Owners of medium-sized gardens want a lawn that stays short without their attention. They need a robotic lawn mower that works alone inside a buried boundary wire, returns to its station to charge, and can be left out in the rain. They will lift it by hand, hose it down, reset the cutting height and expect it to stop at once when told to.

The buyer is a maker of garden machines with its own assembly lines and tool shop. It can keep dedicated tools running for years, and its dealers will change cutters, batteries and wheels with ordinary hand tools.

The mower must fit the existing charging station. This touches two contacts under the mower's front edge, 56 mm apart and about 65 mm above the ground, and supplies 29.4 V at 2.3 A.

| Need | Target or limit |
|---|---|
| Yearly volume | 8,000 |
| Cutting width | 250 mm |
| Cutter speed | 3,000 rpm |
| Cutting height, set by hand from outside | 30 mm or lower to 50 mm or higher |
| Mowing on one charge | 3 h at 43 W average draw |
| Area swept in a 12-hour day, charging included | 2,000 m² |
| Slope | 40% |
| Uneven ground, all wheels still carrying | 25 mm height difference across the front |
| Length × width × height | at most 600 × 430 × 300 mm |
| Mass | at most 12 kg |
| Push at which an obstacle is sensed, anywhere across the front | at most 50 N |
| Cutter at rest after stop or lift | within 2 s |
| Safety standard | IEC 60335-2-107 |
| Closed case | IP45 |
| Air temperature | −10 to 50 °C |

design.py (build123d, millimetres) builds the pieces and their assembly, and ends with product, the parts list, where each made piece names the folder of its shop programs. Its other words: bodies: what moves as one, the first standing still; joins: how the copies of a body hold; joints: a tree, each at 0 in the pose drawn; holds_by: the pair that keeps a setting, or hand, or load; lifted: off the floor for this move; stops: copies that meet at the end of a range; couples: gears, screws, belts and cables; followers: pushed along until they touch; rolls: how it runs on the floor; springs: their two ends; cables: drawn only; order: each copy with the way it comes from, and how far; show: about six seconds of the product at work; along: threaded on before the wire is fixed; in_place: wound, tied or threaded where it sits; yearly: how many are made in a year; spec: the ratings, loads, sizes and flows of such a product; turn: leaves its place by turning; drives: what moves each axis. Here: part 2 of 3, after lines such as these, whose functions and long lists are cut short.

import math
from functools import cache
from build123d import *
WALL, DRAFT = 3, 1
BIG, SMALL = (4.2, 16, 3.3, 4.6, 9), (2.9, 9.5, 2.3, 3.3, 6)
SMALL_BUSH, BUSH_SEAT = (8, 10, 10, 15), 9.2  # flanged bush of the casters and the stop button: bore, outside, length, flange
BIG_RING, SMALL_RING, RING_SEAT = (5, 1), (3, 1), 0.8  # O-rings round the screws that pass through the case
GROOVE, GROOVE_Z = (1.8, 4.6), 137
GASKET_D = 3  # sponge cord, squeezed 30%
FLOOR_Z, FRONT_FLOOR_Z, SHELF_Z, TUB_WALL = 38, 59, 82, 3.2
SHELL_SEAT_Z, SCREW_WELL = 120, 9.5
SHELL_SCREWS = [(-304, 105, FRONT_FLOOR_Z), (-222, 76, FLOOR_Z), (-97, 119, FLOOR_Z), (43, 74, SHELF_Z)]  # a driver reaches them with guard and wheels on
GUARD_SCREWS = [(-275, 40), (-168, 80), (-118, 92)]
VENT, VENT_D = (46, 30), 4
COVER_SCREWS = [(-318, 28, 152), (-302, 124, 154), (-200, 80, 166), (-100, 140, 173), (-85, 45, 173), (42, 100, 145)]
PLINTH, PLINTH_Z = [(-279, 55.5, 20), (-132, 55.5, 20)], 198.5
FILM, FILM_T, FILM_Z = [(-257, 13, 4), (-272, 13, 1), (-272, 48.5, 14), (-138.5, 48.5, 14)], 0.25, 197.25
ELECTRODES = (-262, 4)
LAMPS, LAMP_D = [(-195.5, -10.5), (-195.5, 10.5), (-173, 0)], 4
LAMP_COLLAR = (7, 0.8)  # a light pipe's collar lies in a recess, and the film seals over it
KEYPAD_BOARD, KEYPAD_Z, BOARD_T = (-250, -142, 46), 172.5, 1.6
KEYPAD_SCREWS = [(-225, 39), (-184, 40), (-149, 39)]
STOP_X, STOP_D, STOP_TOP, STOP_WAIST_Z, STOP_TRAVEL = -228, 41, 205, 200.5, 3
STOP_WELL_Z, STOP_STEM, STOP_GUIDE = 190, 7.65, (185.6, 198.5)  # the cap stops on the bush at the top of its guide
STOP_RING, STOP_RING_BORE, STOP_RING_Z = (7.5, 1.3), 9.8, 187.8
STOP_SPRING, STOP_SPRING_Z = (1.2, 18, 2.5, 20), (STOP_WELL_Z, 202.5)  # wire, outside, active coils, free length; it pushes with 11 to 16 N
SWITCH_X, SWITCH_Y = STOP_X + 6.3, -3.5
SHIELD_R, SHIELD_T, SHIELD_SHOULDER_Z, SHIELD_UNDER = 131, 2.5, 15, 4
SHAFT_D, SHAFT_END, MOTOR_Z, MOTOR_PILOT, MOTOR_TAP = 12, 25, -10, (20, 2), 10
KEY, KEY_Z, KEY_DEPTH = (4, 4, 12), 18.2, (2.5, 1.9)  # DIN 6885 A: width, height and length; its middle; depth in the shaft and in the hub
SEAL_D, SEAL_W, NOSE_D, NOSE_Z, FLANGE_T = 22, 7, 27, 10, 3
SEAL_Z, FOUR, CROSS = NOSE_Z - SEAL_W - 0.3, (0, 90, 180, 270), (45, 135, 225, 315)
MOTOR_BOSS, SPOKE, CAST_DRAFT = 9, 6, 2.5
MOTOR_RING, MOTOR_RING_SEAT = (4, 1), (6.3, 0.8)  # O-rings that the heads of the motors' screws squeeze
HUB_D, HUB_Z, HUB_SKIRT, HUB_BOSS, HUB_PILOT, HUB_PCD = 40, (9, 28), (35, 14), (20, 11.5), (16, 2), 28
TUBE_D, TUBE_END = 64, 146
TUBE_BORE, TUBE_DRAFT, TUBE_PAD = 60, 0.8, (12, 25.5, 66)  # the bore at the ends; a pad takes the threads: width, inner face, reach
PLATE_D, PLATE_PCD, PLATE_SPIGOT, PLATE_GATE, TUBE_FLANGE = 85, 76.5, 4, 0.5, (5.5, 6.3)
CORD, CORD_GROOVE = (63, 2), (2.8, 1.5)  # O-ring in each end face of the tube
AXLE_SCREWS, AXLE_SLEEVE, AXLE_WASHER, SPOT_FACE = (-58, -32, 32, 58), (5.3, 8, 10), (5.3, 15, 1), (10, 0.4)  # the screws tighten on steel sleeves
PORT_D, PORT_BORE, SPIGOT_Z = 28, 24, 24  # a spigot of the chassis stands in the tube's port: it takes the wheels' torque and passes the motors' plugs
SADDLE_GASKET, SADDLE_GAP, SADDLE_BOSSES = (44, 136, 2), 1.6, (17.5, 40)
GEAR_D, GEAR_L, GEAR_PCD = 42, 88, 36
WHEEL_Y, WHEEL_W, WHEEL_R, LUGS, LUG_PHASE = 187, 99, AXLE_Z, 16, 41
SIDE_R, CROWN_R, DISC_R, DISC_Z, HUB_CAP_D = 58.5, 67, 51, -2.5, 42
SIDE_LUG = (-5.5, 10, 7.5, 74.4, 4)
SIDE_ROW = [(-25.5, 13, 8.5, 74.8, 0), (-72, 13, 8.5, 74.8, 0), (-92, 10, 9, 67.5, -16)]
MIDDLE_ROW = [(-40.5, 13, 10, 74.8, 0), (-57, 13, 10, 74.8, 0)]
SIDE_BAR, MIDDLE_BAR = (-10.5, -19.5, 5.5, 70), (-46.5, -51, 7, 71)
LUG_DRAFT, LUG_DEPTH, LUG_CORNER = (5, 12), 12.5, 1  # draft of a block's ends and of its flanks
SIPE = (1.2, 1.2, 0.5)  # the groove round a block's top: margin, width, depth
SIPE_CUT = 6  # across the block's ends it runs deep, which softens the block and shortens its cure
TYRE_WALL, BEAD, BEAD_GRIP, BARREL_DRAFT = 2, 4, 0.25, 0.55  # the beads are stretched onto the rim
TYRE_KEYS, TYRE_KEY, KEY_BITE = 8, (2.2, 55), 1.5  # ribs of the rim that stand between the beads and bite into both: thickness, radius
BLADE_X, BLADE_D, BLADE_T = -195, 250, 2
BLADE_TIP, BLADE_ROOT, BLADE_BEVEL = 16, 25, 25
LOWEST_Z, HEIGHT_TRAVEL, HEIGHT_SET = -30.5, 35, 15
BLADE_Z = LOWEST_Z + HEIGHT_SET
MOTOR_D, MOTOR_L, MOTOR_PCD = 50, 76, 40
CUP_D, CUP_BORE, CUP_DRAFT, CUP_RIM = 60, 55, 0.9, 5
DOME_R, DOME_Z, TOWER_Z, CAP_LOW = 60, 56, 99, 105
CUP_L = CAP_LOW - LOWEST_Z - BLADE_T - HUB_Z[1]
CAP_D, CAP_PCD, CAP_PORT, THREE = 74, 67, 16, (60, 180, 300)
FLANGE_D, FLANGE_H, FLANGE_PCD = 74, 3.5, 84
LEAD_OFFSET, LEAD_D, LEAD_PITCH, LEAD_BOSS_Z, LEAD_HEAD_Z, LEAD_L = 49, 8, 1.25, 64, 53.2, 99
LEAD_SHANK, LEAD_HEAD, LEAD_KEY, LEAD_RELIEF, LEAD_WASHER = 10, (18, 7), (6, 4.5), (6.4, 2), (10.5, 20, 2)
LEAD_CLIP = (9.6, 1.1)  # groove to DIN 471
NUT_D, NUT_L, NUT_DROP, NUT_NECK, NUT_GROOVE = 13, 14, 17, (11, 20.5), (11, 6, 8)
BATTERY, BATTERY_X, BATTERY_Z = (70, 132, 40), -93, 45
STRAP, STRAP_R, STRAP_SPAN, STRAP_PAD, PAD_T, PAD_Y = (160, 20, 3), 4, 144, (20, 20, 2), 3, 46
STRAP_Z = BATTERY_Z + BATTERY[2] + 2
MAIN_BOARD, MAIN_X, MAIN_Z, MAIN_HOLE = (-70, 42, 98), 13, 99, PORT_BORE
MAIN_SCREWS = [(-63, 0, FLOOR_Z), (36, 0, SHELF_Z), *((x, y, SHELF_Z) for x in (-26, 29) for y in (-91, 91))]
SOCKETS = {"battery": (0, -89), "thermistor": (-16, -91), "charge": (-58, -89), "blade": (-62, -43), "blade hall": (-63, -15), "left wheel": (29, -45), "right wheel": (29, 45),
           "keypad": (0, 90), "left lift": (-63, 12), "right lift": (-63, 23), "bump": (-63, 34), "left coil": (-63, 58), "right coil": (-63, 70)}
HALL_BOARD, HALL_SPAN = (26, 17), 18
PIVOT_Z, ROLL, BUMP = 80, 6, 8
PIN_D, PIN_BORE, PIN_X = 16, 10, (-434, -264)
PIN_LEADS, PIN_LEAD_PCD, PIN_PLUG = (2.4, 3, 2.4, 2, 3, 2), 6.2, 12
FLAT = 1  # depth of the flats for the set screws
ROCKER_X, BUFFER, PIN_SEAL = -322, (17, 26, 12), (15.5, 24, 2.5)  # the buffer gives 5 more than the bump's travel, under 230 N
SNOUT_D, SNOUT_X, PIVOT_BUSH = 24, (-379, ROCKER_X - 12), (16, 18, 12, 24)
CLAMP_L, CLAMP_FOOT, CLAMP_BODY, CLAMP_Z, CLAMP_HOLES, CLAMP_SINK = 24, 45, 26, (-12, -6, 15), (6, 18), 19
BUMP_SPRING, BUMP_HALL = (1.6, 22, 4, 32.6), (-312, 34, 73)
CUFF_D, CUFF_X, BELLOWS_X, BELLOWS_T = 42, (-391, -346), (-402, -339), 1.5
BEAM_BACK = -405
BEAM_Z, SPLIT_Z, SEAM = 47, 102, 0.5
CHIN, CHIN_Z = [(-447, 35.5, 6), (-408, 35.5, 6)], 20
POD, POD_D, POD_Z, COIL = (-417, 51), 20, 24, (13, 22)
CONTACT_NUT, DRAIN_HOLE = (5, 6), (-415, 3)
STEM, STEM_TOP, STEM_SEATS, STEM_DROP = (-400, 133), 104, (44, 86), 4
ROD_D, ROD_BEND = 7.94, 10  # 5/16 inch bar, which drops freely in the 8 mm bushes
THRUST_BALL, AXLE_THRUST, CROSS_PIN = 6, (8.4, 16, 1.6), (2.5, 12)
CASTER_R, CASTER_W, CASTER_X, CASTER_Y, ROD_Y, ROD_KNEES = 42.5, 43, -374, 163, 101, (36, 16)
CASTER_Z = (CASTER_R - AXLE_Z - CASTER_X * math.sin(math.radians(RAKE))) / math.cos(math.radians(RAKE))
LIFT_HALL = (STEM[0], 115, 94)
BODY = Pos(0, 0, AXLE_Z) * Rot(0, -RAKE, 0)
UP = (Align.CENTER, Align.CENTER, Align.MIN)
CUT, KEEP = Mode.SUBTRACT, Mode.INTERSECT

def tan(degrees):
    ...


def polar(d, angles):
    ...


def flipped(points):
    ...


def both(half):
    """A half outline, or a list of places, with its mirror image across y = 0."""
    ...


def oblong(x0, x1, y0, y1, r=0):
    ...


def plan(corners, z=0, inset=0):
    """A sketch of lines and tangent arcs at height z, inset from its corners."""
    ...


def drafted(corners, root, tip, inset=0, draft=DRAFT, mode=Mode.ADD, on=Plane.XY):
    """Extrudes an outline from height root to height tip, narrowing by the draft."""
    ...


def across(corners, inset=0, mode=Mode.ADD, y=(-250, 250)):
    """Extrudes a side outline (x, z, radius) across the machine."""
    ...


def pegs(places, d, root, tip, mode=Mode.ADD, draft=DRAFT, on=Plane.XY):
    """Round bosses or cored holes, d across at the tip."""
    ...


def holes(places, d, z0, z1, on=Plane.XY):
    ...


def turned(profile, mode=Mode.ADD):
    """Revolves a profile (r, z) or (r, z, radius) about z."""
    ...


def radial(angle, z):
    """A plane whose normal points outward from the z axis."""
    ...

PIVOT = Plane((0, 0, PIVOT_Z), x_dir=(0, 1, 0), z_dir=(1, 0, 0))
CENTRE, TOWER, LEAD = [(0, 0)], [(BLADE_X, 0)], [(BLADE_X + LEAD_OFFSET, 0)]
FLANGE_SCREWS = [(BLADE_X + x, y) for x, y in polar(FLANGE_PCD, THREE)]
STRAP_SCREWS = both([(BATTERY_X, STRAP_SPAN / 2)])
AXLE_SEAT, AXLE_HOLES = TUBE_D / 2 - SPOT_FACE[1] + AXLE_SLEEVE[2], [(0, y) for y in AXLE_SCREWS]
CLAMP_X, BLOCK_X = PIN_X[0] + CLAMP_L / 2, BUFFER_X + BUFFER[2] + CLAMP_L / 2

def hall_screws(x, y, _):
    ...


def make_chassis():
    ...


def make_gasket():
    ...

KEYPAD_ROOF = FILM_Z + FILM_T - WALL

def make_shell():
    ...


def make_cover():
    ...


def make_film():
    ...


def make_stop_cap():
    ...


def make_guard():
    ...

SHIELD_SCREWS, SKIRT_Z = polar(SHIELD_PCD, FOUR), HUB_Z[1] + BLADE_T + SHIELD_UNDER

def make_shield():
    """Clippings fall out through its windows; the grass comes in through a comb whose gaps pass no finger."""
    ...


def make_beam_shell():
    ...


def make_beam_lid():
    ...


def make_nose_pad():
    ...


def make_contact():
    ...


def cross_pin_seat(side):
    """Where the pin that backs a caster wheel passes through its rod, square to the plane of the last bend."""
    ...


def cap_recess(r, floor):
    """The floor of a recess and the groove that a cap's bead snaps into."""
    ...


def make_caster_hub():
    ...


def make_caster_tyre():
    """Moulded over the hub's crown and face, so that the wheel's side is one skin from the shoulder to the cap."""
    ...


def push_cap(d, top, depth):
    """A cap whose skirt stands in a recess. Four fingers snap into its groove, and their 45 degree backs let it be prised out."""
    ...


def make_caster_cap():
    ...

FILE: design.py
# ---------------------------------------------------------------- drive wheels

HUB_FACE = TUBE_END + HUB_Z[1] - WHEEL_Y
RIM_SEAT = HUB_FACE + 3.5
KEY_ENDS = (KEY_BITE - BEAD, BEAD - KEY_BITE - WHEEL_W)
BARREL_R = DISC_R + (DISC_Z - KEY_ENDS[1]) * tan(BARREL_DRAFT)


def tyre_keys(play=0, mode=Mode.ADD):
    (t, r), (outer, inner) = TYRE_KEY, KEY_ENDS
    for k in range(TYRE_KEYS):
        drafted(oblong(DISC_R - 2, r + 0.8 + play, -t / 2 - 0.5 - play, t / 2 + 0.5 + play), inner, outer, draft=BARREL_DRAFT, mode=mode, on=Plane(Rot(0, 0, k * 360 / TYRE_KEYS)))


@cache
def make_rim():
    cap, back = HUB_CAP_D / 2, -WHEEL_W
    with BuildPart() as rim:
        turned([*cap_recess(cap, RIM_SEAT), (cap + 0.1, DISC_Z - 2), (cap + 4.5, DISC_Z + 0.5, 2), (DISC_R, DISC_Z - 0.5, 0.8), (BARREL_R, KEY_ENDS[1]), (BARREL_R - 0.05, back, 0.5),
                (BARREL_R - WALL, back, 0.8), (DISC_R - WALL, DISC_Z - 3.4, 1.5), (cap + 3.2, DISC_Z - 2.8, 1), (cap + 3, HUB_FACE, 2), (0, HUB_FACE)])
        with BuildPart():  # keys for the tyre, and spokes
            tyre_keys()
            pegs(CENTRE, 2 * BARREL_R - 3, back, 0, CUT, BARREL_DRAFT)
        for k in range(TYRE_KEYS):
            drafted(oblong(cap + 1.5, DISC_R - 1, -1.1, 1.1), DISC_Z - 2.5, HUB_FACE - 6, on=Plane(Rot(0, 0, k * 360 / TYRE_KEYS)))
        holes(CENTRE, HUB_PILOT[0] + 0.2, HUB_FACE, RIM_SEAT)
        holes(HUB_SCREWS, M5_CLEAR, HUB_FACE, RIM_SEAT)
    return rim.part


def block_top(z, length, width, r, lean):
    """The top of a block on the x axis; its x runs along the axle."""
    return Plane(Pos(r, 0, z) * Rot(0, 90 - lean, 0))


def bevelled(length, width, corner):
    x, y = length / 2, width / 2
    return both([(-x, y - corner, 0), (corner - x, y, 0), (x - corner, y, 0), (x, y - corner, 0)])


def sipe(block):
    """The groove that frames a block's top."""
    (_, length, width, *_), (margin, wide, depth) = block, SIPE
    with BuildSketch(block_top(*block)) as frame:
        Rectangle(length - 2 * margin, width - 2 * margin)
        Rectangle(length - 2 * (margin + wide), width - 2 * (margin + wide), mode=CUT)
    extrude(frame.sketch, depth, both=True, mode=CUT)
    with BuildSketch(block_top(*block)) as ends:
        with GridLocations(length - 2 * margin - wide, 0, 2, 1):
            Rectangle(wide, width - 2 * margin)
    extrude(ends.sketch, -min(SIPE_CUT, block[3] - CROWN_R + 3), mode=CUT)


def tread_block(block, depth):
    _, length, width, *_ = block
    on, (end, flank) = block_top(*block), (2 * depth * tan(draft) for draft in LUG_DRAFT)
    loft([on * plan(bevelled(length, width, LUG_CORNER)), on * plan(bevelled(length + end, width + flank, 2 * LUG_CORNER), -depth)], ruled=True)


def tread_row(blocks, tie):
    """Blocks in line along the axle, with the bar that ties a pair of them."""
    z0, z1, wide, r = tie
    with BuildPart() as row:
        for block in blocks:
            tread_block(block, LUG_DEPTH)
            sipe(block)
        tread_block(((z0 + z1) / 2, z0 - z1, wide, r, 0), LUG_DEPTH - 2.5)
        split(bisect_by=Plane.XY.offset(0.4 - WHEEL_W))
    return row.part


def side_lug():
    """A block of the outer row: flush with the side wall, with a round valley on each side."""
    z, length, width, r, _ = SIDE_LUG
    with BuildPart() as block:
        extrude(plan(both([(SIDE_R - 0.5, 9.5, 0), (SIDE_R + 3.5, 4.8, 7), (r + 1, width / 2 - 0.1, 0)])), 2 * length, dir=(0, 0, -1))
        across([(SIDE_R - 4, 1, 0), (SIDE_R - 4, z - length, 0), (r + 1, z - length / 2, 0), (r + 1, 1, 0)], mode=KEEP)
        split(bisect_by=block_top(*SIDE_LUG), keep=Keep.BOTTOM)
        sipe(SIDE_LUG)
    return block.part


def skin_line(depth):
    """The tyre's skin between its beads, at a depth under its outside."""
    return [(CROWN_R - 1.5 - depth, -13 - depth / 2, 20 - depth), (CROWN_R + 0.3 - depth, -WHEEL_W / 2, 300), (CROWN_R - 1.8 - depth, 14 + depth / 2 - WHEEL_W, 22 - depth)]


def tyre_room(wall, bead):
    turned([(0, -bead), (SIDE_R + 2.5 - wall, -bead, 1), *skin_line(wall), (SIDE_R - wall, bead - WHEEL_W, 1), (0, bead - WHEEL_W)], CUT)


@cache
def carcass():
    """A soft, hollow skin with a round shoulder on each side. Its beads are stretched onto the rim, and the rim's keys bite into them."""
    outer, inner, back = DISC_R - BEAD_GRIP, BARREL_R - BEAD_GRIP, -WHEEL_W
    with BuildPart() as skin:
        turned([(outer, -BEAD), (outer, DISC_Z), (DISC_R + 3, -0.2, 3), (SIDE_R + 1, -0.2, 2), *skin_line(0), (DISC_R + 5.5, back, 5), (inner, back, 1), (inner, back + BEAD)])
        tyre_room(TYRE_WALL, BEAD)
        tyre_keys(0.03, CUT)
    return skin.part


@cache
def tread():
    """Side rows, and between them the middle rows; each is rooted halfway through the skin."""
    rows = []
    for blocks, share in ((side_lug() + tread_row(SIDE_ROW, SIDE_BAR), 0), (tread_row(MIDDLE_ROW, MIDDLE_BAR), 0.5)):
        with BuildPart() as row:
            add(blocks)
            tyre_room(TYRE_WALL / 2, BEAD - 1)
        rows += [Rot(0, 0, (k + share) * 360 / LUGS) * row.part for k in range(LUGS)]
    return rows


@cache
def make_tyre():
    with BuildPart() as tyre:
        add([carcass(), *tread()])
    return tyre.part


def make_hub_cap():
    return push_cap(HUB_CAP_D, 0, -RIM_SEAT)



TAP_DRILL = {3: 2.5, 4: 3.3, 5: 4.2, 8: 6.8}
M3_CLEAR, M4_CLEAR, M5_CLEAR = 3.4, 4.5, 5.5
END_TAP, SHIELD_TAP = (9, 12), (8.6, 10)  # depth of thread, depth of drill
GEAR_SCREWS, MOTOR_SCREWS, PLATE_SCREWS, CAP_SCREWS = polar(GEAR_PCD, CROSS), polar(MOTOR_PCD, CROSS), polar(PLATE_PCD, CROSS), polar(CAP_PCD, THREE)


def drilled(places, d, face, end):
    """Blind holes that end in the drill's point."""
    holes(places, d, face, end)
    pegs(places, 0.02, end, end + math.copysign((d / 2 - 0.01) / tan(59), end - face), CUT, 59)


def tapped(places, d, face, way, depths):
    holes(places, d, face, face + way * depths[0])
    drilled(places, TAP_DRILL[d], face, face + way * depths[1])


def axle_room():
    """The room in one half of the axle tube, and the O-ring's groove in its end."""
    (wide, face, reach), (groove, deep), r, ring_r = TUBE_PAD, CORD_GROOVE, TUBE_BORE / 2, (CORD[0] + CORD[1]) / 2
    with BuildPart() as room:
        turned([(0, 0), (r - TUBE_END * tan(TUBE_DRAFT), 0), (r, TUBE_END - 0.6), (r + 0.6, TUBE_END), (0, TUBE_END)])
        drafted(oblong(-wide / 2 - 1, wide / 2 + 1, face - 0.5, TUBE_D, 2), 0, reach, draft=TUBE_DRAFT, mode=CUT)
        turned([(ring_r - groove / 2 - 0.1, TUBE_END), (ring_r - groove / 2, TUBE_END - deep), (ring_r + groove / 2, TUBE_END - deep), (ring_r + groove / 2 + 0.1, TUBE_END)])
    return room.part


def axle_skin():
    """The tube's outside, with its flanges, the seats of the sleeves and the port."""
    r, (rim, root) = TUBE_D / 2, TUBE_FLANGE
    end = [(r, TUBE_END - root, 1.5), (PLATE_D / 2, TUBE_END - rim, 0.8), (PLATE_D / 2, TUBE_END), (0, TUBE_END)]
    with BuildPart() as skin:
        turned([*flipped(end)[::-1], *end])
        for z in AXLE_SCREWS:
            holes(CENTRE, SPOT_FACE[0], r - SPOT_FACE[1], r + 1, radial(90, z))
        pegs(CENTRE, PORT_D - 0.1, r + 1, r / 2, CUT, CAST_DRAFT, radial(90, 0))
    return skin.part


def make_axle_tube():
    with BuildPart() as tube:
        add(axle_skin())
        add([axle_room(), axle_room().mirror(Plane.XY)], mode=CUT)
        for z in AXLE_SCREWS:
            holes(CENTRE, 5, TUBE_PAD[1] - 2, TUBE_D / 2, radial(90, z))  # M5
        for side in (-1, 1):
            holes(PLATE_SCREWS, 4, side * TUBE_END, side * (TUBE_END - 2 * TUBE_FLANGE[1]))  # M4
    return tube.part


GASKET_HOLES = [*((x, y, SPOT_FACE[0]) for x, y in AXLE_HOLES), (0, 0, PORT_D + 2.5)]


def make_saddle_gasket():
    """Flat sheet, as it lies wrapped round the axle tube."""
    (width, length, t), r = SADDLE_GASKET, TUBE_D / 2
    half = math.degrees(width / (2 * r + t))
    with BuildPart() as gasket:
        revolve(Rot(0, -half, 0) * (Plane.YZ * plan(oblong(-length / 2, length / 2, r, r + t))), Axis.Y, 2 * half)
        for _, y, d in GASKET_HOLES:
            rim = polar(d, range(0, 360, 15))
            loft([Face(Wire([Edge.make_spline([(z * math.tan(u / (r + t / 2)), y + v, z) for u, v in rim], periodic=True)])) for z in (r - 6, r + 4)], ruled=True, mode=CUT)
    return gasket.part


SEAL_SEAT = [(SEAL_D / 2 + 0.3, NOSE_Z), (SEAL_D / 2, NOSE_Z - 1), (SEAL_D / 2, SEAL_Z), (MOTOR_PILOT[0] / 2, SEAL_Z), (MOTOR_PILOT[0] / 2, MOTOR_Z)]
SEAL_NOSE = [(0, NOSE_Z), (NOSE_D / 2 - 0.3, NOSE_Z, 0.5), (NOSE_D / 2, FLANGE_T, 0.8)]


def spokes(angles, reach, width, depth):
    for angle in angles:
        drafted(oblong(0, reach, -width / 2, width / 2), 0.5, depth, draft=CAST_DRAFT, on=Plane(Rot(0, 0, angle)))


def motor_bosses(screws):
    """A motor stands on a ring round its pilot and on a boss for each screw."""
    pegs(CENTRE, MOTOR_PILOT[0] + 5, 0.5, MOTOR_Z, draft=CAST_DRAFT)
    pegs(screws, MOTOR_BOSS, 0.5, MOTOR_Z, draft=CAST_DRAFT)


def motor_ring_seats(screws):
    pegs(screws, MOTOR_RING_SEAT[0], FLANGE_T, FLANGE_T - MOTOR_RING_SEAT[1], CUT, CAST_DRAFT)


def motor_bores(screws):
    """The seal's seat and the motor's pilot, in line; the screws' holes with the seats of their O-rings."""
    turned([(0, NOSE_Z), *SEAL_SEAT, (0, MOTOR_Z)], CUT)
    holes(screws, M4_CLEAR, MOTOR_Z, FLANGE_T)
    motor_ring_seats(screws)


SPIGOT_R = TUBE_BORE / 2 - 0.2


def plate_body():
    r, spigot = PLATE_D / 2, SPIGOT_R
    with BuildPart() as body:
        turned([*SEAL_NOSE, (r - 0.15, FLANGE_T, 0.8), (r, 0), (spigot, 0), (spigot - 0.1, 0.6 - PLATE_SPIGOT), (spigot - 0.7, -PLATE_SPIGOT), (spigot - 2.4, -PLATE_SPIGOT), (spigot - 2.7, 0, 0.8), (0, 0)])
        motor_bosses(GEAR_SCREWS)
        spokes(CROSS, GEAR_PCD / 2, SPOKE + 1, MOTOR_Z + 0.5)
        spokes(FOUR, spigot - 1, WALL, 0.5 - PLATE_SPIGOT)
        drafted(oblong(r - PLATE_GATE, r + 5, -r, r), FLANGE_T, 0, mode=CUT)  # flat for the gate
    return body.part


def plate_holes():
    pegs(PLATE_SCREWS, M4_CLEAR, FLANGE_T, 0, CUT, CAST_DRAFT)


def make_end_plate():
    with BuildPart() as end_plate:
        add(plate_body())
        motor_bores(GEAR_SCREWS)
        plate_holes()
    return end_plate.part


HUB_SCREWS = polar(HUB_PCD, CROSS)
HUB_TOP = HUB_Z[1] + HUB_PILOT[1]
HUB_FACE_CUT = [(HUB_PILOT[0] / 2 - 0.45, HUB_TOP), (HUB_PILOT[0] / 2 - 0.05, HUB_TOP - 0.4), (HUB_PILOT[0] / 2 - 0.05, HUB_Z[1]), (HUB_D / 2 - 0.3, HUB_Z[1])]
HUB_BORE = [(SHAFT_D / 2 + 0.5, HUB_BOSS[1]), (SHAFT_D / 2, HUB_BOSS[1] + 0.5), (SHAFT_D / 2, SHAFT_END), (M5_CLEAR / 2, SHAFT_END)]


def hub_body(face):
    """A skirt that keeps grass off the seal, four spokes for the screws, and a boss with the keyway."""
    (z0, z1), (skirt, floor), (boss, boss_z), r = HUB_Z, HUB_SKIRT, HUB_BOSS, HUB_D / 2
    with BuildPart() as pockets:
        pegs(CENTRE, skirt - 1.3, floor, z1 - 3.5, draft=CAST_DRAFT)
        pegs(CENTRE, boss, z1 - 3.5, floor, CUT, CAST_DRAFT)
        for angle in CROSS:
            drafted(oblong(0, r + 1, -4.7, 4.7), z1 - 3.5, floor, draft=CAST_DRAFT, mode=CUT, on=Plane(Rot(0, 0, angle)))
        fillet([e for e in pockets.edges() if e.bounding_box().size.Z > 1], 1)
    with BuildPart() as body:
        turned([(0, boss_z), (boss / 2 - 0.8, boss_z), (boss / 2 - 0.6, floor), (skirt / 2, floor), (skirt / 2 + 0.3, z0), (r, z0), *face[::-1], (0, face[0][1])])
        add(pockets.part, mode=CUT)
        drafted(oblong(0, SHAFT_D / 2 + KEY_DEPTH[1] + 0.2, -KEY[0] / 2 - 0.14, KEY[0] / 2 + 0.14), boss_z, SHAFT_END, draft=0.5, mode=CUT)
    return body.part


def make_hub():
    with BuildPart() as hub:
        add(hub_body(HUB_FACE_CUT))
        turned([(0, HUB_BOSS[1]), *HUB_BORE, (M5_CLEAR / 2, HUB_TOP), (0, HUB_TOP)], CUT)
        holes(HUB_SCREWS, 5, HUB_SKIRT[1], HUB_Z[1])  # M5
    return hub.part


CUP_OUTSIDE = [(CUP_D / 2 - 0.8, FLANGE_T), (CUP_D / 2, 0), (CUP_D / 2, CUP_RIM - CUP_L), (CAP_D / 2, CUP_RIM - CUP_L), (CAP_D / 2, -CUP_L)]


def cup_body(outside):
    r, top = CUP_BORE / 2, outside[-1][1]
    with BuildPart() as body:
        turned([*SEAL_NOSE, *outside, (r, top), (r - CUP_L * tan(CUP_DRAFT), 0, 1.5), (0, 0)])
        motor_bosses(MOTOR_SCREWS)
        pegs(SHIELD_SCREWS, MOTOR_BOSS - 1.5, 0.5, MOTOR_Z + 0.3, draft=CAST_DRAFT)
        spokes((*FOUR, *CROSS), r, SPOKE - 1, MOTOR_Z + 0.5)
    return body.part


def make_motor_cup():
    """It slides in the chassis' tower, and carries the motor's heat out to the air under the deck."""
    with BuildPart() as cup:
        add(cup_body(CUP_OUTSIDE))
        motor_bores(MOTOR_SCREWS)
        tapped(SHIELD_SCREWS, 4, FLANGE_T, -1, SHIELD_TAP)
        holes(CAP_SCREWS, 3, -CUP_L, CUP_RIM - CUP_L)  # M3
    return cup.part


def make_motor_cap():
    lead, boss = [(LEAD_OFFSET, 0)], NUT_D + 6
    with BuildPart() as cap:
        with BuildSketch():
            Circle(CAP_D / 2)
            add(plan(oblong(0, LEAD_OFFSET + 11, -11, 11, 10.5)))
        extrude(amount=WALL)
        for y in (-9.5, 9.5):
            drafted(oblong(12, LEAD_OFFSET, y - 1.2, y + 1.2), WALL, WALL + 7)
        pegs(CENTRE, CUP_BORE - 0.4, 0, -4)
        pegs(CENTRE, CUP_BORE - 5, -4, 0, CUT)
        pegs(lead, boss, 0, -NUT_DROP)
        holes(lead, LEAD_D, -NUT_DROP, WALL)
        add(NUT_SEAT * make_height_nut(), mode=CUT)
        pegs(CENTRE, CAP_PORT + 5, WALL, WALL + 4)  # collar for the leads; their plugs pass through it
        pegs(CENTRE, CAP_PORT, 0, WALL + 4, CUT)
        holes(CAP_SCREWS, M3_CLEAR, 0, WALL)
    return cap.part


NUT_OUTSIDE = [(NUT_NECK[0] / 2 - 0.4, NUT_NECK[1]), (NUT_NECK[0] / 2, NUT_NECK[1] - 0.4), (NUT_NECK[0] / 2, NUT_L), (NUT_D / 2 - 0.3, NUT_L), (NUT_D / 2, NUT_L - 0.3),
               (NUT_D / 2, NUT_GROOVE[2]), (NUT_GROOVE[0] / 2, NUT_GROOVE[2]), (NUT_GROOVE[0] / 2, NUT_GROOVE[1]), (NUT_D / 2, NUT_GROOVE[1]), (NUT_D / 2, 0)]
NUT_SEAT = Pos(LEAD_OFFSET, 0, -NUT_DROP)


def make_height_nut():
    """Moulded into the motor cap: its groove takes the pull, and its knurl the key's torque when one of its ends meets a stop."""
    with BuildPart() as nut:
        turned([*NUT_OUTSIDE, (LEAD_D / 2, 0), (LEAD_D / 2, NUT_NECK[1])])
    return nut.part


LEAD_SHOULDER = CAP_LOW - NUT_DROP - LEAD_HEAD_Z
LEAD_GROOVE = LEAD_BOSS_Z + LEAD_WASHER[2] - 0.1 - LEAD_HEAD_Z
LEAD_HEAD_PROFILE = [(0, -LEAD_HEAD[1]), (LEAD_HEAD[0] / 2 - 0.6, -LEAD_HEAD[1]), (LEAD_HEAD[0] / 2, 0.6 - LEAD_HEAD[1]), (LEAD_HEAD[0] / 2, 0), (LEAD_SHANK / 2 + 0.2, 0), (LEAD_SHANK / 2, 0.2)]


def make_height_screw():
    """A shoulder screw for a 6 mm hexagon key: the O-ring runs on its plain shank."""
    r, shank, groove, relief, start = LEAD_D / 2, LEAD_SHANK / 2, LEAD_CLIP[0] / 2, LEAD_RELIEF[0] / 2, LEAD_SHOULDER + LEAD_RELIEF[1]
    with BuildPart() as screw:
        turned([*LEAD_HEAD_PROFILE, (shank, LEAD_GROOVE), (groove, LEAD_GROOVE), (groove, LEAD_GROOVE + LEAD_CLIP[1]), (shank, LEAD_GROOVE + LEAD_CLIP[1]), (shank, LEAD_SHOULDER - 0.2),
                (shank - 0.2, LEAD_SHOULDER), (relief, LEAD_SHOULDER), (relief, start), (r, start), (r, LEAD_L), (0, LEAD_L)])
        hex_socket(LEAD_KEY[0], LEAD_KEY[1] - LEAD_HEAD[1], LEAD_KEY[1])
    return screw.part


def make_seal_flange():
    ears = polar(FLANGE_PCD, THREE)
    with BuildPart() as flange:
        pegs(CENTRE, FLANGE_D, 0, -FLANGE_H)
        pegs(ears, 13, 0, -FLANGE_H)
        pegs(CENTRE, CUP_D + 1.4, -FLANGE_H, -FLANGE_H - 2, draft=45)  # lip that scrapes the motor cup clean before it meets the O-ring
        holes(CENTRE, CUP_D + 0.2, -FLANGE_H - 2, 0)
        holes(ears, SMALL[3], -FLANGE_H, 0)
    return flange.part


BLADE_REACH = math.sqrt((BLADE_D / 2) ** 2 - (BLADE_TIP / 2) ** 2)
BLADE_LAND, BLADE_EDGE = 0.2, 0.6  # land left at the edge; share of each flank that is ground


def quarter(point, k):
    x, y = point
    return [(x, y), (-y, x), (-x, -y), (y, -x)][k]


STAR = [(*quarter(p, k), r) for k in range(4) for p, r in (((BLADE_REACH, -BLADE_TIP / 2), 1), ((BLADE_REACH, BLADE_TIP / 2), 1), ((BLADE_ROOT, BLADE_ROOT), 12))]


def blade_edges(short=0):
    """Both flanks of each arm, with the metal on their left."""
    tip, root = Vector(BLADE_REACH, BLADE_TIP / 2), Vector(BLADE_ROOT, BLADE_ROOT)
    a, b = tip + (tip - root) * 0.05, tip + (root - tip) * BLADE_EDGE - (root - tip).normalized() * short
    return [(quarter(p, k), quarter(q, k)) for k in range(4) for p, q in (((a.X, a.Y), (b.X, b.Y)), ((b.X, -b.Y), (a.X, -a.Y)))]


def make_blade():
    with BuildPart() as blade:
        extrude(plan(STAR), BLADE_T, dir=(0, 0, 1))
        holes(CENTRE, HUB_PILOT[0] + 0.1, 0, BLADE_T)
        holes(HUB_SCREWS, M5_CLEAR, 0, BLADE_T)
        for a, b in blade_edges():
            way = Vector(b) - Vector(a)
            on = Plane((*a, BLADE_LAND), x_dir=Vector(0, 0, 1).cross(way), z_dir=way)
            extrude(on * plan([(-0.3, -0.3 * tan(BLADE_BEVEL), 0), (BLADE_T / tan(BLADE_BEVEL), BLADE_T, 0), (-0.3, BLADE_T, 0)]), way.length, dir=on.z_dir, mode=CUT)
    return blade.part

# ---------------------------------------------------------------- pivot, battery strap and boards

PIN_L, PIN_FLAT = PIN_X[1] - PIN_X[0], 2 * CLAMP_HOLES[0] + 5.2  # a clamp's two set screws just fill their flat, which places it
PIN_FLATS = [x - PIN_FLAT / 2 - PIN_X[0] for x in (CLAMP_X, ROCKER_X)]
CLAMP = [(-CLAMP_FOOT / 2, CLAMP_Z[0], 0.5), (CLAMP_FOOT / 2, CLAMP_Z[0], 0.5), (CLAMP_FOOT / 2, CLAMP_Z[1], 0.5), (CLAMP_BODY / 2, CLAMP_Z[1], 0.8), (CLAMP_BODY / 2, CLAMP_Z[2], 7),
         (-CLAMP_BODY / 2, CLAMP_Z[2], 7), (-CLAMP_BODY / 2, CLAMP_Z[1], 0.8), (-CLAMP_FOOT / 2, CLAMP_Z[1], 0.5)]
CLAMP_ROWS = (-CLAMP_HOLES[0], CLAMP_HOLES[0])


PIN_GROUND, PIN_CHAMFER, PIN_LEAD_IN = PIN_D - 0.05, 0.6, 1.4


def make_pivot_pin():
    r, bore, c, lead = PIN_GROUND / 2, PIN_BORE / 2, PIN_CHAMFER, PIN_LEAD_IN
    with BuildPart() as pin:
        turned([(bore, c), (bore + c, 0), (r - lead, 0), (r, lead), (r, PIN_L - lead), (r - lead, PIN_L), (bore + c, PIN_L), (bore, PIN_L - c)])
        for z in PIN_FLATS:  # flats for the clamps' set screws
            extrude(plan(oblong(-r, r, PIN_D / 2 - FLAT, PIN_D), z), PIN_FLAT, dir=(0, 0, 1), mode=CUT)
    return pin.part


BLOCK_BORE = PIVOT_BUSH[1] - 0.03


def footed_block(bore):
    extrude(plan(CLAMP), CLAMP_L / 2, both=True)
    holes(CENTRE, bore, -CLAMP_L / 2, CLAMP_L / 2)
    holes([(s * CLAMP_HOLES[1], z) for s in (-1, 1) for z in CLAMP_ROWS], BIG[3], -CLAMP_Z[1], -CLAMP_Z[0], Plane.XZ)


def make_pin_clamp():
    with BuildPart() as clamp:
        footed_block(PIN_D)
        for end in (-1, 1):  # lead-ins, by which the pin picks the rocker up from its ribs
            pegs(CENTRE, PIN_D, end * CLAMP_L / 2, end * (CLAMP_L - CLAMP_SINK + PIN_D) / 2, CUT, 45)
        holes([(0, z) for z in CLAMP_ROWS], 5, -CLAMP_Z[2], -4, Plane.XZ)  # M5
    return clamp.part


def make_pin_block():
    """The pin's rear bearing. It makes the guide so long that a bump on the beam's corner doesn't jam it."""
    with BuildPart() as block:
        footed_block(BLOCK_BORE)
    return block.part


PIN_LEAD_PLACES = polar(PIN_LEAD_PCD, range(30, 360, 60))


def make_pin_plug():
    with BuildPart() as plug:
        pegs(CENTRE, PIN_BORE - 0.04, 0, PIN_PLUG, draft=0)
        for place, d in zip(PIN_LEAD_PLACES, PIN_LEADS):
            holes([place], d, 0, PIN_PLUG)
    return plug.part


def plate(length, width, t, r, openings=()):
    """A flat piece about the origin, with round corners and holes (x, y, d)."""
    with BuildPart() as part:
        with BuildSketch():
            RectangleRounded(length, width, r)
            for x, y, d in openings:
                with Locations((x, y)):
                    Circle(d / 2, mode=CUT)
        extrude(amount=t)
    return part.part


STRAP_HOLES = [(-STRAP_SPAN / 2, 0, BIG[3]), (STRAP_SPAN / 2, 0, BIG[3])]


def make_strap():
    return plate(*STRAP, STRAP_R, STRAP_HOLES)


def make_battery_pad():
    return plate(*STRAP_PAD[:2], PAD_T, STRAP_PAD[2])


BOARD_HOLE, BOARD_R, SWITCH_HOLE, SWITCH_PINS = 3.2, 3, 1.2, (-4, 0, 4)
MAIN_OPENINGS = [(-MAIN_X, 0, MAIN_HOLE), *((x - MAIN_X, y, SCREW_WELL + 7.5) for x, y, _ in both(SHELL_SCREWS[-1:]))]  # for the wheel motors' plugs and two screw wells


def make_main_board():
    x0, x1, y = MAIN_BOARD
    with BuildPart() as board:
        extrude(plan(oblong(x0, x1, -y, y, BOARD_R)), BOARD_T, dir=(0, 0, 1))
        holes(MAIN_SCREWS, BOARD_HOLE, 0, BOARD_T)
        for x, y, d in MAIN_OPENINGS:
            holes([(x, y)], d, 0, BOARD_T)
    return board.part


def make_keypad_board():
    x0, x1, y = KEYPAD_BOARD
    with BuildPart() as board:
        extrude(plan(oblong(x0, x1, -y, y, BOARD_R)), BOARD_T, dir=(0, 0, 1))
        holes(both(KEYPAD_SCREWS), BOARD_HOLE, 0, BOARD_T)
        holes([(SWITCH_X, SWITCH_Y + y) for y in SWITCH_PINS], SWITCH_HOLE, 0, BOARD_T)
    return board.part


def make_hall_board():
    return plate(*HALL_BOARD, BOARD_T, BOARD_R, [(x, y, BOARD_HOLE) for x, y in hall_screws(0, 0, 0)])


# ---------------------------------------------------------------- bought parts


def ring(bore, outside, z0, z1):
    with BuildPart() as part:
        turned([(bore / 2, z0), (outside / 2, z0), (outside / 2, z1), (bore / 2, z1)])
    return part.part


def cross_recess(d, top):
    with Locations((0, 0, top)):
        Box(d * 0.9, d * 0.2, d * 0.7, mode=CUT)
        Box(d * 0.2, d * 0.9, d * 0.7, mode=CUT)


def hex_socket(flats, top, depth):
    with BuildSketch(Plane.XY.offset(top)) as socket:
        RegularPolygon(flats / 2, 6, major_radius=False)
    extrude(socket.sketch, -depth, mode=CUT)


def make_tapping_screw(d, length, *_):
    r, head, k = d / 2, 0.95 * d, 0.83 * d
    with BuildPart() as screw:
        turned([(0, -length), (0.1 * d, -length), (r, 0.8 * d - length), (r, 0), (head, 0), (head, 0.55 * k), (0.65 * head, k), (0, k)])
        cross_recess(d, k)
    return screw.part


def make_screw(kind, d, length):
    """pan: ISO 7045; button: ISO 7380; sunk: ISO 10642; set: ISO 4026."""
    r = d / 2
    head, key = {"pan": ([(r, 0), (0.93 * d, 0), (0.93 * d, 0.36 * d), (0.53 * d, 0.8 * d)], 0), "button": ([(r, 0), (0.95 * d, 0), (0.95 * d, 0.08 * d), (0.8 * d, 0.3 * d), (0.38 * d, 0.55 * d)], r + 0.5),
                 "sunk": ([(r, -0.62 * d), (1.12 * d, 0)], 2), "set": ([(r, 0)], r)}[kind]
    top = head[-1][1]
    with BuildPart() as screw:
        turned([(0, -length), (0.38 * d, -length), (r, 0.12 * d - length), *head, (0, top)])
        if key:
            hex_socket(key, top, 0.4 * d)
        else:
            cross_recess(d, top)
    return screw.part


def make_nut(d, flats, height):
    with BuildPart() as nut:
        with BuildSketch():
            RegularPolygon(flats / 2, 6, major_radius=False)
        extrude(amount=height)
        holes(CENTRE, d, 0, height)
    return nut.part


def make_o_ring(bore, cord):
    with BuildPart() as o_ring:
        Torus((bore + cord) / 2, cord / 2)
    return o_ring.part


def make_circlip(bore, outside, t, lug_r, gap):
    with BuildPart() as clip:
        with BuildSketch():
            Circle(outside / 2)
            Circle(bore / 2, mode=CUT)
            with Locations((-gap / 2 - 1.7, -lug_r), (gap / 2 + 1.7, -lug_r)):
                Circle(1.7)
                Circle(0.85, mode=CUT)
            with Locations((0, -outside / 2)):
                Rectangle(gap, outside, mode=CUT)
        extrude(amount=t)
    return clip.part


def make_shaft_seal():
    r, out, w = SHAFT_D / 2, SEAL_D / 2, SEAL_W
    with BuildPart() as seal:
        turned([(out - 0.3, 0), (out, 0.7), (out, w - 0.7), (out - 0.3, w), (out - 1.3, w), (out - 1.3, 2), (r + 2.1, 2), (r + 2.4, w - 1), (r + 1.6, w - 0.4), (r, 5), (r + 1.4, 2), (r + 1.5, 1.3), (r, 0.7), (r, 0.3), (r + 1.6, 0.2), (r + 1.6, 0)])
    return seal.part


def make_bush(bore, outside, length, flange):
    with BuildPart() as bush:
        turned([(bore / 2 + 0.03, 1), (flange / 2, 1), (flange / 2, 0), (outside / 2, 0), (outside / 2, 1.8 - length), (outside / 2 - 0.45, 1 - length), (bore / 2 + 0.03, 1 - length)])
    return bush.part


def make_push_on_washer():
    with BuildPart() as washer:
        turned([(ROD_D / 2, 1), (5.5, 0), (7.5, 0), (7.5, 0.3), (5.6, 0.3), (ROD_D / 2, 1.3)])
    return washer.part


def make_spring_pin(d, length):
    with BuildPart() as pin:
        Cylinder(d / 2, length)
        chamfer(pin.edges().filter_by(GeomType.CIRCLE), 0.25)
        Cylinder(d / 2 - 0.5, length, mode=CUT)
        with Locations((d / 2, 0)):
            Box(d, 0.3, length, mode=CUT)
    return pin.part


def make_ball(d):
    with BuildPart() as ball:
        Sphere(d / 2)
    return ball.part


def make_wave_washer(bore=10.2, outside=16, t=0.2, high=0.8):
    """Three waves, at their working height; free, it is 1.2 high."""
    angles, wave = range(0, 360, 10), (high - t) / 2
    rims = [Edge.make_spline([(x, y, wave + wave * math.cos(math.radians(3 * a))) for (x, y), a in zip(polar(d, angles), angles)], periodic=True) for d in (bore, outside)]
    with BuildPart() as washer:
        extrude(Face.make_surface_from_curves(*rims), t, dir=(0, 0, 1))
    return washer.part


def motor_case(outside, screws):
    """From the pilot on its face, with the tapped holes round it."""
    (pilot, high), bore = MOTOR_PILOT, SHAFT_D / 2 + 0.05
    with BuildPart() as case:
        turned([(0, -10), (bore, -10), (bore, high), (pilot / 2 - 0.43, high), (pilot / 2 - 0.03, high - 0.4), (pilot / 2 - 0.03, 0), *outside, (0, outside[-1][1])])
        holes(screws, 4, -MOTOR_TAP, 0)
    return case.part


def make_gearmotor_case():
    r, half = GEAR_D / 2, GEAR_L / 2
    return motor_case([(r, 0), (r, 1 - half), (r - 1, -half), (r, -half - 1), (r, 8 - GEAR_L), (r - 3, -GEAR_L)], GEAR_SCREWS)


def make_blade_motor_case():
    r = MOTOR_D / 2
    return motor_case([(r - 0.5, 0), (r, -0.5), (r, 8 - MOTOR_L), (r - 3, -MOTOR_L)], MOTOR_SCREWS)


KEY_SEAT = Plane((SHAFT_D / 2 - KEY_DEPTH[0], 0, KEY_Z), x_dir=(0, 0, 1), z_dir=(1, 0, 0))


def make_key():
    with BuildPart() as key:
        with BuildSketch():
            SlotOverall(KEY[2], KEY[0])
        extrude(amount=KEY[1])
        chamfer(key.faces().sort_by(Axis.Z)[0].edges() + key.faces().sort_by(Axis.Z)[-1].edges(), 0.2)
    return key.part


def make_motor_shaft():
    """12 h6 with a 4 P9 keyway, a lead-in for the seal and an M5 end thread."""
    r, root = SHAFT_D / 2 - 0.01, MOTOR_Z - 9.9
    with BuildPart() as shaft:
        turned([(0, root), (r, root), (r, SHAFT_END - 1.5), (r - 0.6, SHAFT_END), (0, SHAFT_END)])
        with BuildSketch(KEY_SEAT):
            SlotOverall(KEY[2], KEY[0] - 0.03)
        extrude(amount=KEY[1], mode=CUT)
        tapped(CENTRE, 5, SHAFT_END, -1, END_TAP)
    return shaft.part


def make_light_pipe():
    r, (collar, t), top = LAMP_D / 2, LAMP_COLLAR, FILM_Z + FILM_T
    with BuildPart() as pipe:
        turned([(0, KEYPAD_Z + 4.5), (r, KEYPAD_Z + 4.5, 0.4), (r, FILM_Z - t), (collar / 2, FILM_Z - t), (collar / 2, FILM_Z), (r, FILM_Z), (r, top, 0.2), (0, top)])
    return pipe.part


def make_battery():
    length, width, height = BATTERY
    with BuildPart() as pack:
        with BuildSketch(Plane.YZ):
            with Locations((0, (height - 3) / 2)):
                with GridLocations((width - 18.5) / 6, 18.5, 7, 2):
                    Circle(9.25)
                Rectangle(width - 8, height - 9)
            with Locations((0, height - 4)):
                Rectangle(width - 20, 8)  # protection board
        extrude(amount=length / 2, both=True)
    return pack.part


def make_coil():
    d, length = COIL
    with BuildPart() as coil:
        turned([(0, 0), (d / 2, 0), (d / 2, 2.5), (d / 2 - 1, 2.5), (d / 2 - 1, length - 2.5), (d / 2, length - 2.5), (d / 2, length), (0, length)])
    return coil.part


def make_ring_terminal():
    with BuildPart() as terminal:
        with BuildSketch():
            Circle(2.8)
            Rectangle(9, 2.6, align=(Align.MIN, Align.CENTER))
            Circle(1.6, mode=CUT)
        extrude(amount=0.8)
        pegs([(0, 1.6)], 3.2, 5, 10, draft=0, on=Plane.YZ)
    return terminal.part


# Sealed long-stroke microswitch, standing on the board. Its plunger opens the contact 0.8 +- 0.3 down and may go 3.3 down.
# The stop button meets it after 0.4 and takes it 2.6 down: 1.8 past its switching point and 0.7 short of its end
SWITCH_CASE, PLUNGER_Y, PLUNGER_D, PLUNGER_Z, PLUNGER_TRAVEL = (5.4, 13.3, 6.5), -SWITCH_Y, 2, (4.5, 10.1), 3.3


def make_switch_case():
    with BuildPart() as case:
        Box(*SWITCH_CASE, align=UP)
        chamfer(case.edges().filter_by(Axis.Z), 0.4)
        holes([(0, PLUNGER_Y)], PLUNGER_D + 0.1, PLUNGER_Z[0] - PLUNGER_TRAVEL, SWITCH_CASE[2])
    return case.part


def make_switch_terminals():
    with BuildPart() as tabs:
        with Locations(*[(0, y, -1.75) for y in SWITCH_PINS]):
            Box(0.9, 0.5, 3.5)
    return tabs.part


def make_pin(d, z0, z1):
    with BuildPart() as pin:
        turned([(0, z0), (d / 2, z0), (d / 2, z1, min(d, z1 - z0) / 6), (0, z1)])
    return pin.part


def make_spring(wire, outside, fitted):
    return ring(outside - 2 * wire, outside, 0, fitted)


def make_tie():
    r = CUFF_D / 2 + BELLOWS_T - 0.2  # drawn into the rubber
    with BuildPart() as tie:
        add(ring(2 * r, 2 * r + 2.2, -1.8, 1.8))
        with Locations((0, -r - 2.5)):
            Box(5, 4, 5)
    return tie.part


# ---------------------------------------------------------------- places


def at(x=0, y=0, z=0):
    return BODY * Pos(x, y, z)


DOWN = Rot(180, 0, 0)
SIDES = (-1, 1)  # left, right
AXLES = [at(0, s * TUBE_END) * Rot(-90 * s, 0, 0) for s in SIDES]
CUTTER = at(BLADE_X, 0, BLADE_Z + BLADE_T + HUB_Z[1]) * DOWN
SPINDLES = [*AXLES, CUTTER]
ROTORS = [*(axle * Rot(0, 0, LUG_PHASE) for axle in AXLES), CUTTER * Rot(0, 0, 45)]
WHEELS = [rotor * Pos(0, 0, WHEEL_Y - TUBE_END) for rotor in ROTORS[:2]]
CAP_Z = CAP_LOW + HEIGHT_SET
CAP, LEAD_AXIS, PIN_AXIS, STOP = at(BLADE_X, 0, CAP_Z), at(*LEAD[0]), BODY * PIVOT.location, at(STOP_X)
STEMS = [at(STEM[0], s * STEM[1]) for s in SIDES]
CASTERS = [at(CASTER_X, s * CASTER_Y, CASTER_Z) * Rot(-90 * s, 0, 0) for s in SIDES]
CLAMPS = [PIN_AXIS * Pos(0, 0, x) for x in (CLAMP_X, ROCKER_X)]
HALLS = [at(LIFT_HALL[0], -LIFT_HALL[1], LIFT_HALL[2]) * Rot(0, 0, 180), at(*LIFT_HALL), at(*BUMP_HALL) * Rot(0, 0, 180)]
MOTOR_SEATS = [spindle * Pos(x, y, FLANGE_T) for spindle, screws in zip(SPINDLES, (GEAR_SCREWS, GEAR_SCREWS, MOTOR_SCREWS)) for x, y in screws]
SET_SEATS = [clamp * radial(90, z).location * Pos(0, 0, PIN_D / 2 - FLAT + 8) for clamp in CLAMPS for z in CLAMP_ROWS]
CROSS_PINS = [stem * cross_pin_seat(s).location for stem, s in zip(STEMS, SIDES)]
BUMP_SPRING_X = (BEAM_BACK - 0.5, SNOUT_X[0] - 1)
SWITCH_SEAT = at(SWITCH_X, SWITCH_Y, KEYPAD_Z + BOARD_T)
CONTACT_SEAT, TERMINAL_T = CHIN_Z + CONTACT_NUT[1] + 0.5, 0.8
PIN_SEAL_X = BEAM_BACK - WALL - (SPLIT_Z - PIVOT_Z) * tan(DRAFT)


# ---------------------------------------------------------------- words for the product's description

FRONT, REAR, ABOVE, BELOW = (-1, 0, 0), (1, 0, 0), (0, 0, 1), (0, 0, -1)
NAMES = ("left", "right")
SOCKET_Z = MAIN_Z + BOARD_T + 7


def spot(place, x=0, y=0, z=0):
    return [round(v, 3) for v in (place * Pos(x, y, z)).position]


def way(place, direction=ABOVE):
    return [round(v, 6) for v in (place * Pos(*direction)).position - place.position]


def copies(piece, *numbers):
    return [f"{piece}-{n}" for n in numbers]


def run(piece, first, count):
    return copies(piece, *range(first, first + count))


def made(material, finish, **words):
    return {"material": material, "finish": finish, **words}


def bought(name, material=None, finish=None, grams=None, **words):
    return {"bought": name, **{k: v for k, v in (("material", material), ("finish", finish), ("grams", grams)) if v}, **words}


def stainless(name):
    return bought(name, "stainless steel 304", "stainless steel")


def put(names, place=BODY, direction=ABOVE, travel=60):
    return {"put": names if isinstance(names, list) else [names], "from": way(place, direction), "travel": travel}


def first(*names):
    return {"put": list(names)}


def female(d, pitch, places, z0, z1):
    return [{"male": False, "d": d, "pitch": pitch, "from": [x, y, z0], "to": [x, y, z1]} for x, y in places]


def motor_steps(k, seat, motor, shaft):
    """The seal into its seat, the motor from behind, its screws with their O-rings, then the key."""
    place = SPINDLES[k]
    return [first(seat), put(f"Shaft seal-{k + 1}", place, travel=15), put([motor, shaft], place, BELOW, 150), put(run("Motor screw O-ring", 4 * k + 1, 4), place, travel=25),
            put(run("Motor screw", 4 * k + 1, 4), place, travel=45), put(f"Motor key-{k + 1}", ROTORS[k], REAR, 8)]


def hub_steps(k):
    return [put(f"Hub-{k + 1}", SPINDLES[k], travel=25), put(f"Thread-locked end screw-{k + 1}", SPINDLES[k], travel=15)]


def spindle_body(k):
    return [f"{piece}-{k + 1}" for piece in ("Motor key", "Hub", "Thread-locked end screw")]


def cable(d, finish, *points):
    """points: (body, x, y, z) in the raked frame; the cable runs smoothly through them."""
    places = [Vector(p[1:]) for p in points]
    legs = [(b - a) / (b - a).length ** 2 for a, b in zip(places, places[1:])]
    ways = [(a + b).normalized() for a, b in zip([legs[0], *legs], [*legs, legs[-1]])]
    return {"d": d, "finish": finish, "through": [[p[0], spot(BODY, *p[1:]), way(BODY, tuple(w))] for p, w in zip(points, ways)]}


def three_cores(lead):
    """Supply, signal and ground, side by side along a lead's way."""
    return [{"d": 1, "finish": f"{colour} plastic", "through": [[body, [round(v + k * 0.75, 3) for v in point], heading] for body, point, heading in lead["through"]]}
            for k, colour in enumerate(("red", "white", "black"), -1)]


def on(body, *points):
    return [(body, *p) for p in points]


def to_socket(name, dx=0, dy=0):
    """The last bend of a lead, down into its plug on the main board."""
    x, y = MAIN_X + SOCKETS[name][0], SOCKETS[name][1]
    return on("chassis", (x + dx, y + dy, SOCKET_Z + 22), (x, y, SOCKET_Z + 7), (x, y, SOCKET_Z))


def beam_lead(k, finish, socket, *start):
    """One of the six leads that leave the beam through the hollow pin and pass the tower. Their 3-way plugs pass its bore one after the other; the charging leads go in by their ring terminals."""
    (y, z), d = PIN_LEAD_PLACES[k], PIN_LEADS[k]
    side, z = math.copysign(1, SOCKETS[socket][1]), z + PIVOT_Z
    lane = side * (46 + 2 * k)
    return cable(d, finish, *on("beam", *start, (PIN_X[0] - 9, y + math.copysign(7, start[-1][1]), z), (PIN_X[0] - 1, y, z), (PIN_X[0] + 8, y, z), (PIN_X[1] - 6, y, z), (PIN_X[1] + 3, y, z)),
                 *on("chassis", (-244, lane / 2.6, z + 8), (-226, lane, 106), (-150, lane, 122)), *to_socket(socket, -18))


if __name__ == "__main__":
    big, small = make_tapping_screw(*BIG), make_tapping_screw(*SMALL)
    button, long_button, pan, short_pan = make_screw("button", 5, 12), make_screw("button", 5, 20), make_screw("pan", 3, 10), make_screw("pan", 3, 5)
    set_screw, short_button, motor_screw, cap_screw = make_screw("set", 5, 8), make_screw("button", 4, 10), make_screw("button", 4, 20), make_screw("pan", 3, 8)
    axle_sleeve, axle_washer, axle_thrust = (ring(bore, outside, 0, length) for bore, outside, length in (AXLE_SLEEVE, AXLE_WASHER, AXLE_THRUST))
    key, cross_pin, ball = make_key(), make_spring_pin(*CROSS_PIN), make_ball(THRUST_BALL)
    end_plate, seal, hub, rim, tyre, hub_cap = make_end_plate(), make_shaft_seal(), make_hub(), make_rim(), make_tyre(), make_hub_cap()
    gear_case, gear_shaft, axle_cord, motor_ring = make_gearmotor_case(), make_motor_shaft(), make_o_ring(*CORD), make_o_ring(*MOTOR_RING)
    caster_hub, caster_tyre, caster_cap, small_bush, push_on = make_caster_hub(), make_caster_tyre(), make_caster_cap(), make_bush(*SMALL_BUSH), make_push_on_washer()
    pivot_bush, clamp, contact, terminal, coil, hall_board, tie = make_bush(*PIVOT_BUSH), make_pin_clamp(), make_contact(), make_ring_terminal(), make_coil(), make_hall_board(), make_tie()
    washer, nut, lift_magnet, light_pipe = ring(*LEAD_WASHER[:2], 0, LEAD_WASHER[2]), make_nut(3, 5.5, 2.4), ring(ROD_D + 0.05, 12, 0, 3), make_light_pipe()
    battery_pad, weld_nut, small_washer = make_battery_pad(), ring(3, CONTACT_NUT[0], 0, CONTACT_NUT[1]), ring(3.2, 7, 0, 0.5)
    big_ring, small_ring = (Pos(0, 0, -RING_SEAT / 2) * make_o_ring(*size) for size in (BIG_RING, SMALL_RING))
    assembly = Compound(children=[
        BODY * make_chassis(),  # Chassis-1
        BODY * make_shell(),  # Upper shell-1
        BODY * make_cover(),  # Top cover-1
        BODY * make_guard(),  # Blade guard-1
        at(z=GROOVE_Z - GASKET_D / 2) * make_gasket(),  # Rim gasket-1
        at(*VENT, SHELF_Z + TUB_WALL) * make_pin(10, 0, 0.3),  # Vent membrane-1
        *[at(x, y, SHELL_SEAT_Z - WALL) * DOWN * big for x, y, _ in both(SHELL_SCREWS)],  # Shell screw
        *[at(x, y, SHELL_SEAT_Z) * big_ring for x, y, _ in both(SHELL_SCREWS)],  # Shell screw O-ring
        *[at(x, y, FLOOR_Z - WALL) * DOWN * big for x, y in both(GUARD_SCREWS)],  # Guard screw
        *[at(x, y, z - 2.5) * DOWN * small for x, y, z in both(COVER_SCREWS)],  # Cover screw
        *[at(x, y, z) * small_ring for x, y, z in both(COVER_SCREWS)],  # Cover screw O-ring
        at(z=FILM_Z) * make_film(),  # Keypad film-1
        at(z=KEYPAD_Z) * make_keypad_board(),  # Keypad board-1
        *[at(x, y, KEYPAD_Z) * DOWN * small for x, y in both(KEYPAD_SCREWS)],  # Keypad screw
        *[at(x, y) * light_pipe for x, y in LAMPS],  # Light pipe
        *[at(x, y, PLINTH_Z) * pan for x, y in both([ELECTRODES])],  # Rain electrode
        *[at(x, y, PLINTH_Z) * small_ring for x, y in both([ELECTRODES])],  # Electrode O-ring
        *[at(x, y, KEYPAD_ROOF) * Rot(0, 0, math.copysign(90, y)) * DOWN * terminal for x, y in both([ELECTRODES])],  # Rain terminal
        *[at(x, y, KEYPAD_ROOF - TERMINAL_T) * DOWN * nut for x, y in both([ELECTRODES])],  # Electrode nut
        STOP * make_stop_cap(),  # Stop button-1
        STOP * Pos(0, 0, STOP_SPRING_Z[0]) * make_spring(*STOP_SPRING[:2], STOP_SPRING_Z[1] - STOP_SPRING_Z[0]),  # Stop spring-1
        STOP * Pos(0, 0, STOP_GUIDE[1]) * small_bush,  # Stop bush-1
        STOP * Pos(0, 0, STOP_RING_Z + 1) * make_o_ring(*STOP_RING),  # Stop O-ring-1
        STOP * Pos(0, 0, STOP_GUIDE[0]) * ring(3.2, 16, -1, 0),  # Stop washer-1
        STOP * Pos(0, 0, STOP_GUIDE[0] - 1) * DOWN * small,  # Stop screw-1
        SWITCH_SEAT * make_switch_case(),  # Stop switch-1
        SWITCH_SEAT * Pos(0, PLUNGER_Y) * make_pin(PLUNGER_D, *PLUNGER_Z),  # Stop switch plunger-1
        SWITCH_SEAT * make_switch_terminals(),  # Stop switch terminals-1
        at(BATTERY_X, 0, BATTERY_Z) * make_battery(),  # Battery-1
        *[at(BATTERY_X, s * PAD_Y, STRAP_Z - PAD_T) * battery_pad for s in SIDES],  # Battery pad
        at(BATTERY_X, 0, STRAP_Z) * Rot(0, 0, 90) * make_strap(),  # Battery strap-1
        *[at(x, y, STRAP_Z + STRAP[2]) * big for x, y in STRAP_SCREWS],  # Strap screw
        at(MAIN_X, 0, MAIN_Z) * make_main_board(),  # Main board-1
        *[at(MAIN_X + x, y, MAIN_Z + BOARD_T) * small for x, y, _ in MAIN_SCREWS],  # Board screw
        *[place * hall_board for place in HALLS],  # Hall board
        *[place * Pos(x, y, BOARD_T) * small for place in HALLS for x, y in hall_screws(0, 0, 0)],  # Hall screw
        BODY * Rot(90, 0, 0) * make_axle_tube(),  # Axle tube-1
        BODY * make_saddle_gasket(),  # Saddle gasket-1
        *[at(0, y, AXLE_SEAT - AXLE_SLEEVE[2]) * axle_sleeve for y in AXLE_SCREWS],  # Axle sleeve
        *[at(0, y, AXLE_SEAT) * axle_washer for y in AXLE_SCREWS],  # Axle washer
        *[at(0, y, AXLE_SEAT + AXLE_WASHER[2]) * long_button for y in AXLE_SCREWS],  # Axle screw
        *[axle * end_plate for axle in AXLES],  # Axle end plate
        *[axle * Pos(0, 0, -CORD_GROOVE[1] / 2) * axle_cord for axle in AXLES],  # Axle O-ring
        *[axle * Pos(x, y, FLANGE_T) * short_button for axle in AXLES for x, y in PLATE_SCREWS],  # Thread-locked plate screw
        *[axle * Pos(0, 0, MOTOR_Z) * gear_case for axle in AXLES],  # Wheel gearmotor
        *[rotor * gear_shaft for rotor in ROTORS[:2]],  # Gearmotor output
        *[seat * motor_screw for seat in MOTOR_SEATS],  # Motor screw
        *[seat * Pos(0, 0, -MOTOR_RING_SEAT[1] / 2) * motor_ring for seat in MOTOR_SEATS],  # Motor screw O-ring
        *[rotor * KEY_SEAT.location * key for rotor in ROTORS],  # Motor key
        *[spindle * Pos(0, 0, SEAL_Z + SEAL_W) * DOWN * seal for spindle in SPINDLES],  # Shaft seal
        *[rotor * hub for rotor in ROTORS],  # Hub
        *[seat * set_screw for seat in SET_SEATS],  # Set screw
        *[rotor * Pos(0, 0, HUB_TOP) * button for rotor in ROTORS],  # Thread-locked end screw
        *[wheel * rim for wheel in WHEELS],  # Wheel rim
        *[wheel * tyre for wheel in WHEELS],  # Tyre
        *[wheel * Pos(x, y, RIM_SEAT) * button for wheel in WHEELS for x, y in HUB_SCREWS],  # Thread-locked wheel screw
        *[wheel * hub_cap for wheel in WHEELS],  # Hub cap
        CUTTER * make_motor_cup(),  # Motor cup-1
        CUTTER * Pos(0, 0, MOTOR_Z) * make_blade_motor_case(),  # Blade motor-1
        ROTORS[2] * make_motor_shaft(),  # Blade motor shaft-1
        CUTTER * make_shield(),  # Blade shield-1
        *[CUTTER * Pos(x, y, FLANGE_T + SHIELD_T) * short_button for x, y in SHIELD_SCREWS],  # Thread-locked shield screw
        ROTORS[2] * Pos(0, 0, HUB_Z[1] + BLADE_T) * DOWN * make_blade(),  # Star blade-1
        *[ROTORS[2] * Pos(x, y, HUB_Z[1] + BLADE_T) * button for x, y in HUB_SCREWS],  # Thread-locked blade screw
        CAP * make_motor_cap(),  # Motor cap-1
        *[CAP * Pos(x, y, WALL) * cap_screw for x, y in CAP_SCREWS],  # Cap screw
        CAP * NUT_SEAT * make_height_nut(),  # Height nut-1
        at(BLADE_X, 0, DOME_Z + 1.6) * make_o_ring(CUP_D - 0.5, 2.5),  # Tower O-ring-1
        at(BLADE_X, 0, DOME_Z) * make_seal_flange(),  # Seal flange-1
        *[at(x, y, DOME_Z - FLANGE_H) * DOWN * small for x, y in FLANGE_SCREWS],  # Flange screw
        LEAD_AXIS * Pos(0, 0, LEAD_HEAD_Z) * make_height_screw(),  # Height screw-1
        LEAD_AXIS * Pos(0, 0, LEAD_HEAD_Z) * make_wave_washer(),  # Wave washer-1
        *[LEAD_AXIS * Pos(0, 0, z) * washer for z in (DOME_Z - LEAD_WASHER[2], LEAD_BOSS_Z)],  # Thrust washer
        LEAD_AXIS * Pos(0, 0, DOME_Z + 1) * make_o_ring(LEAD_SHANK, 1.5),  # Height O-ring-1
        LEAD_AXIS * Pos(0, 0, LEAD_BOSS_Z + LEAD_WASHER[2]) * make_circlip(LEAD_CLIP[0], 12.6, 1, 6.1, 2.8),  # Height circlip-1
        LEAD_AXIS * Pos(0, 0, CAP_LOW - NUT_DROP + NUT_NECK[1] + HEIGHT_TRAVEL) * make_nut(LEAD_D, 13, 6.8),  # Thread-locked stop nut-1
        BODY * make_beam_shell(),  # Beam shell-1
        BODY * make_beam_lid(),  # Beam lid-1
        BODY * make_nose_pad(),  # Nose pad-1
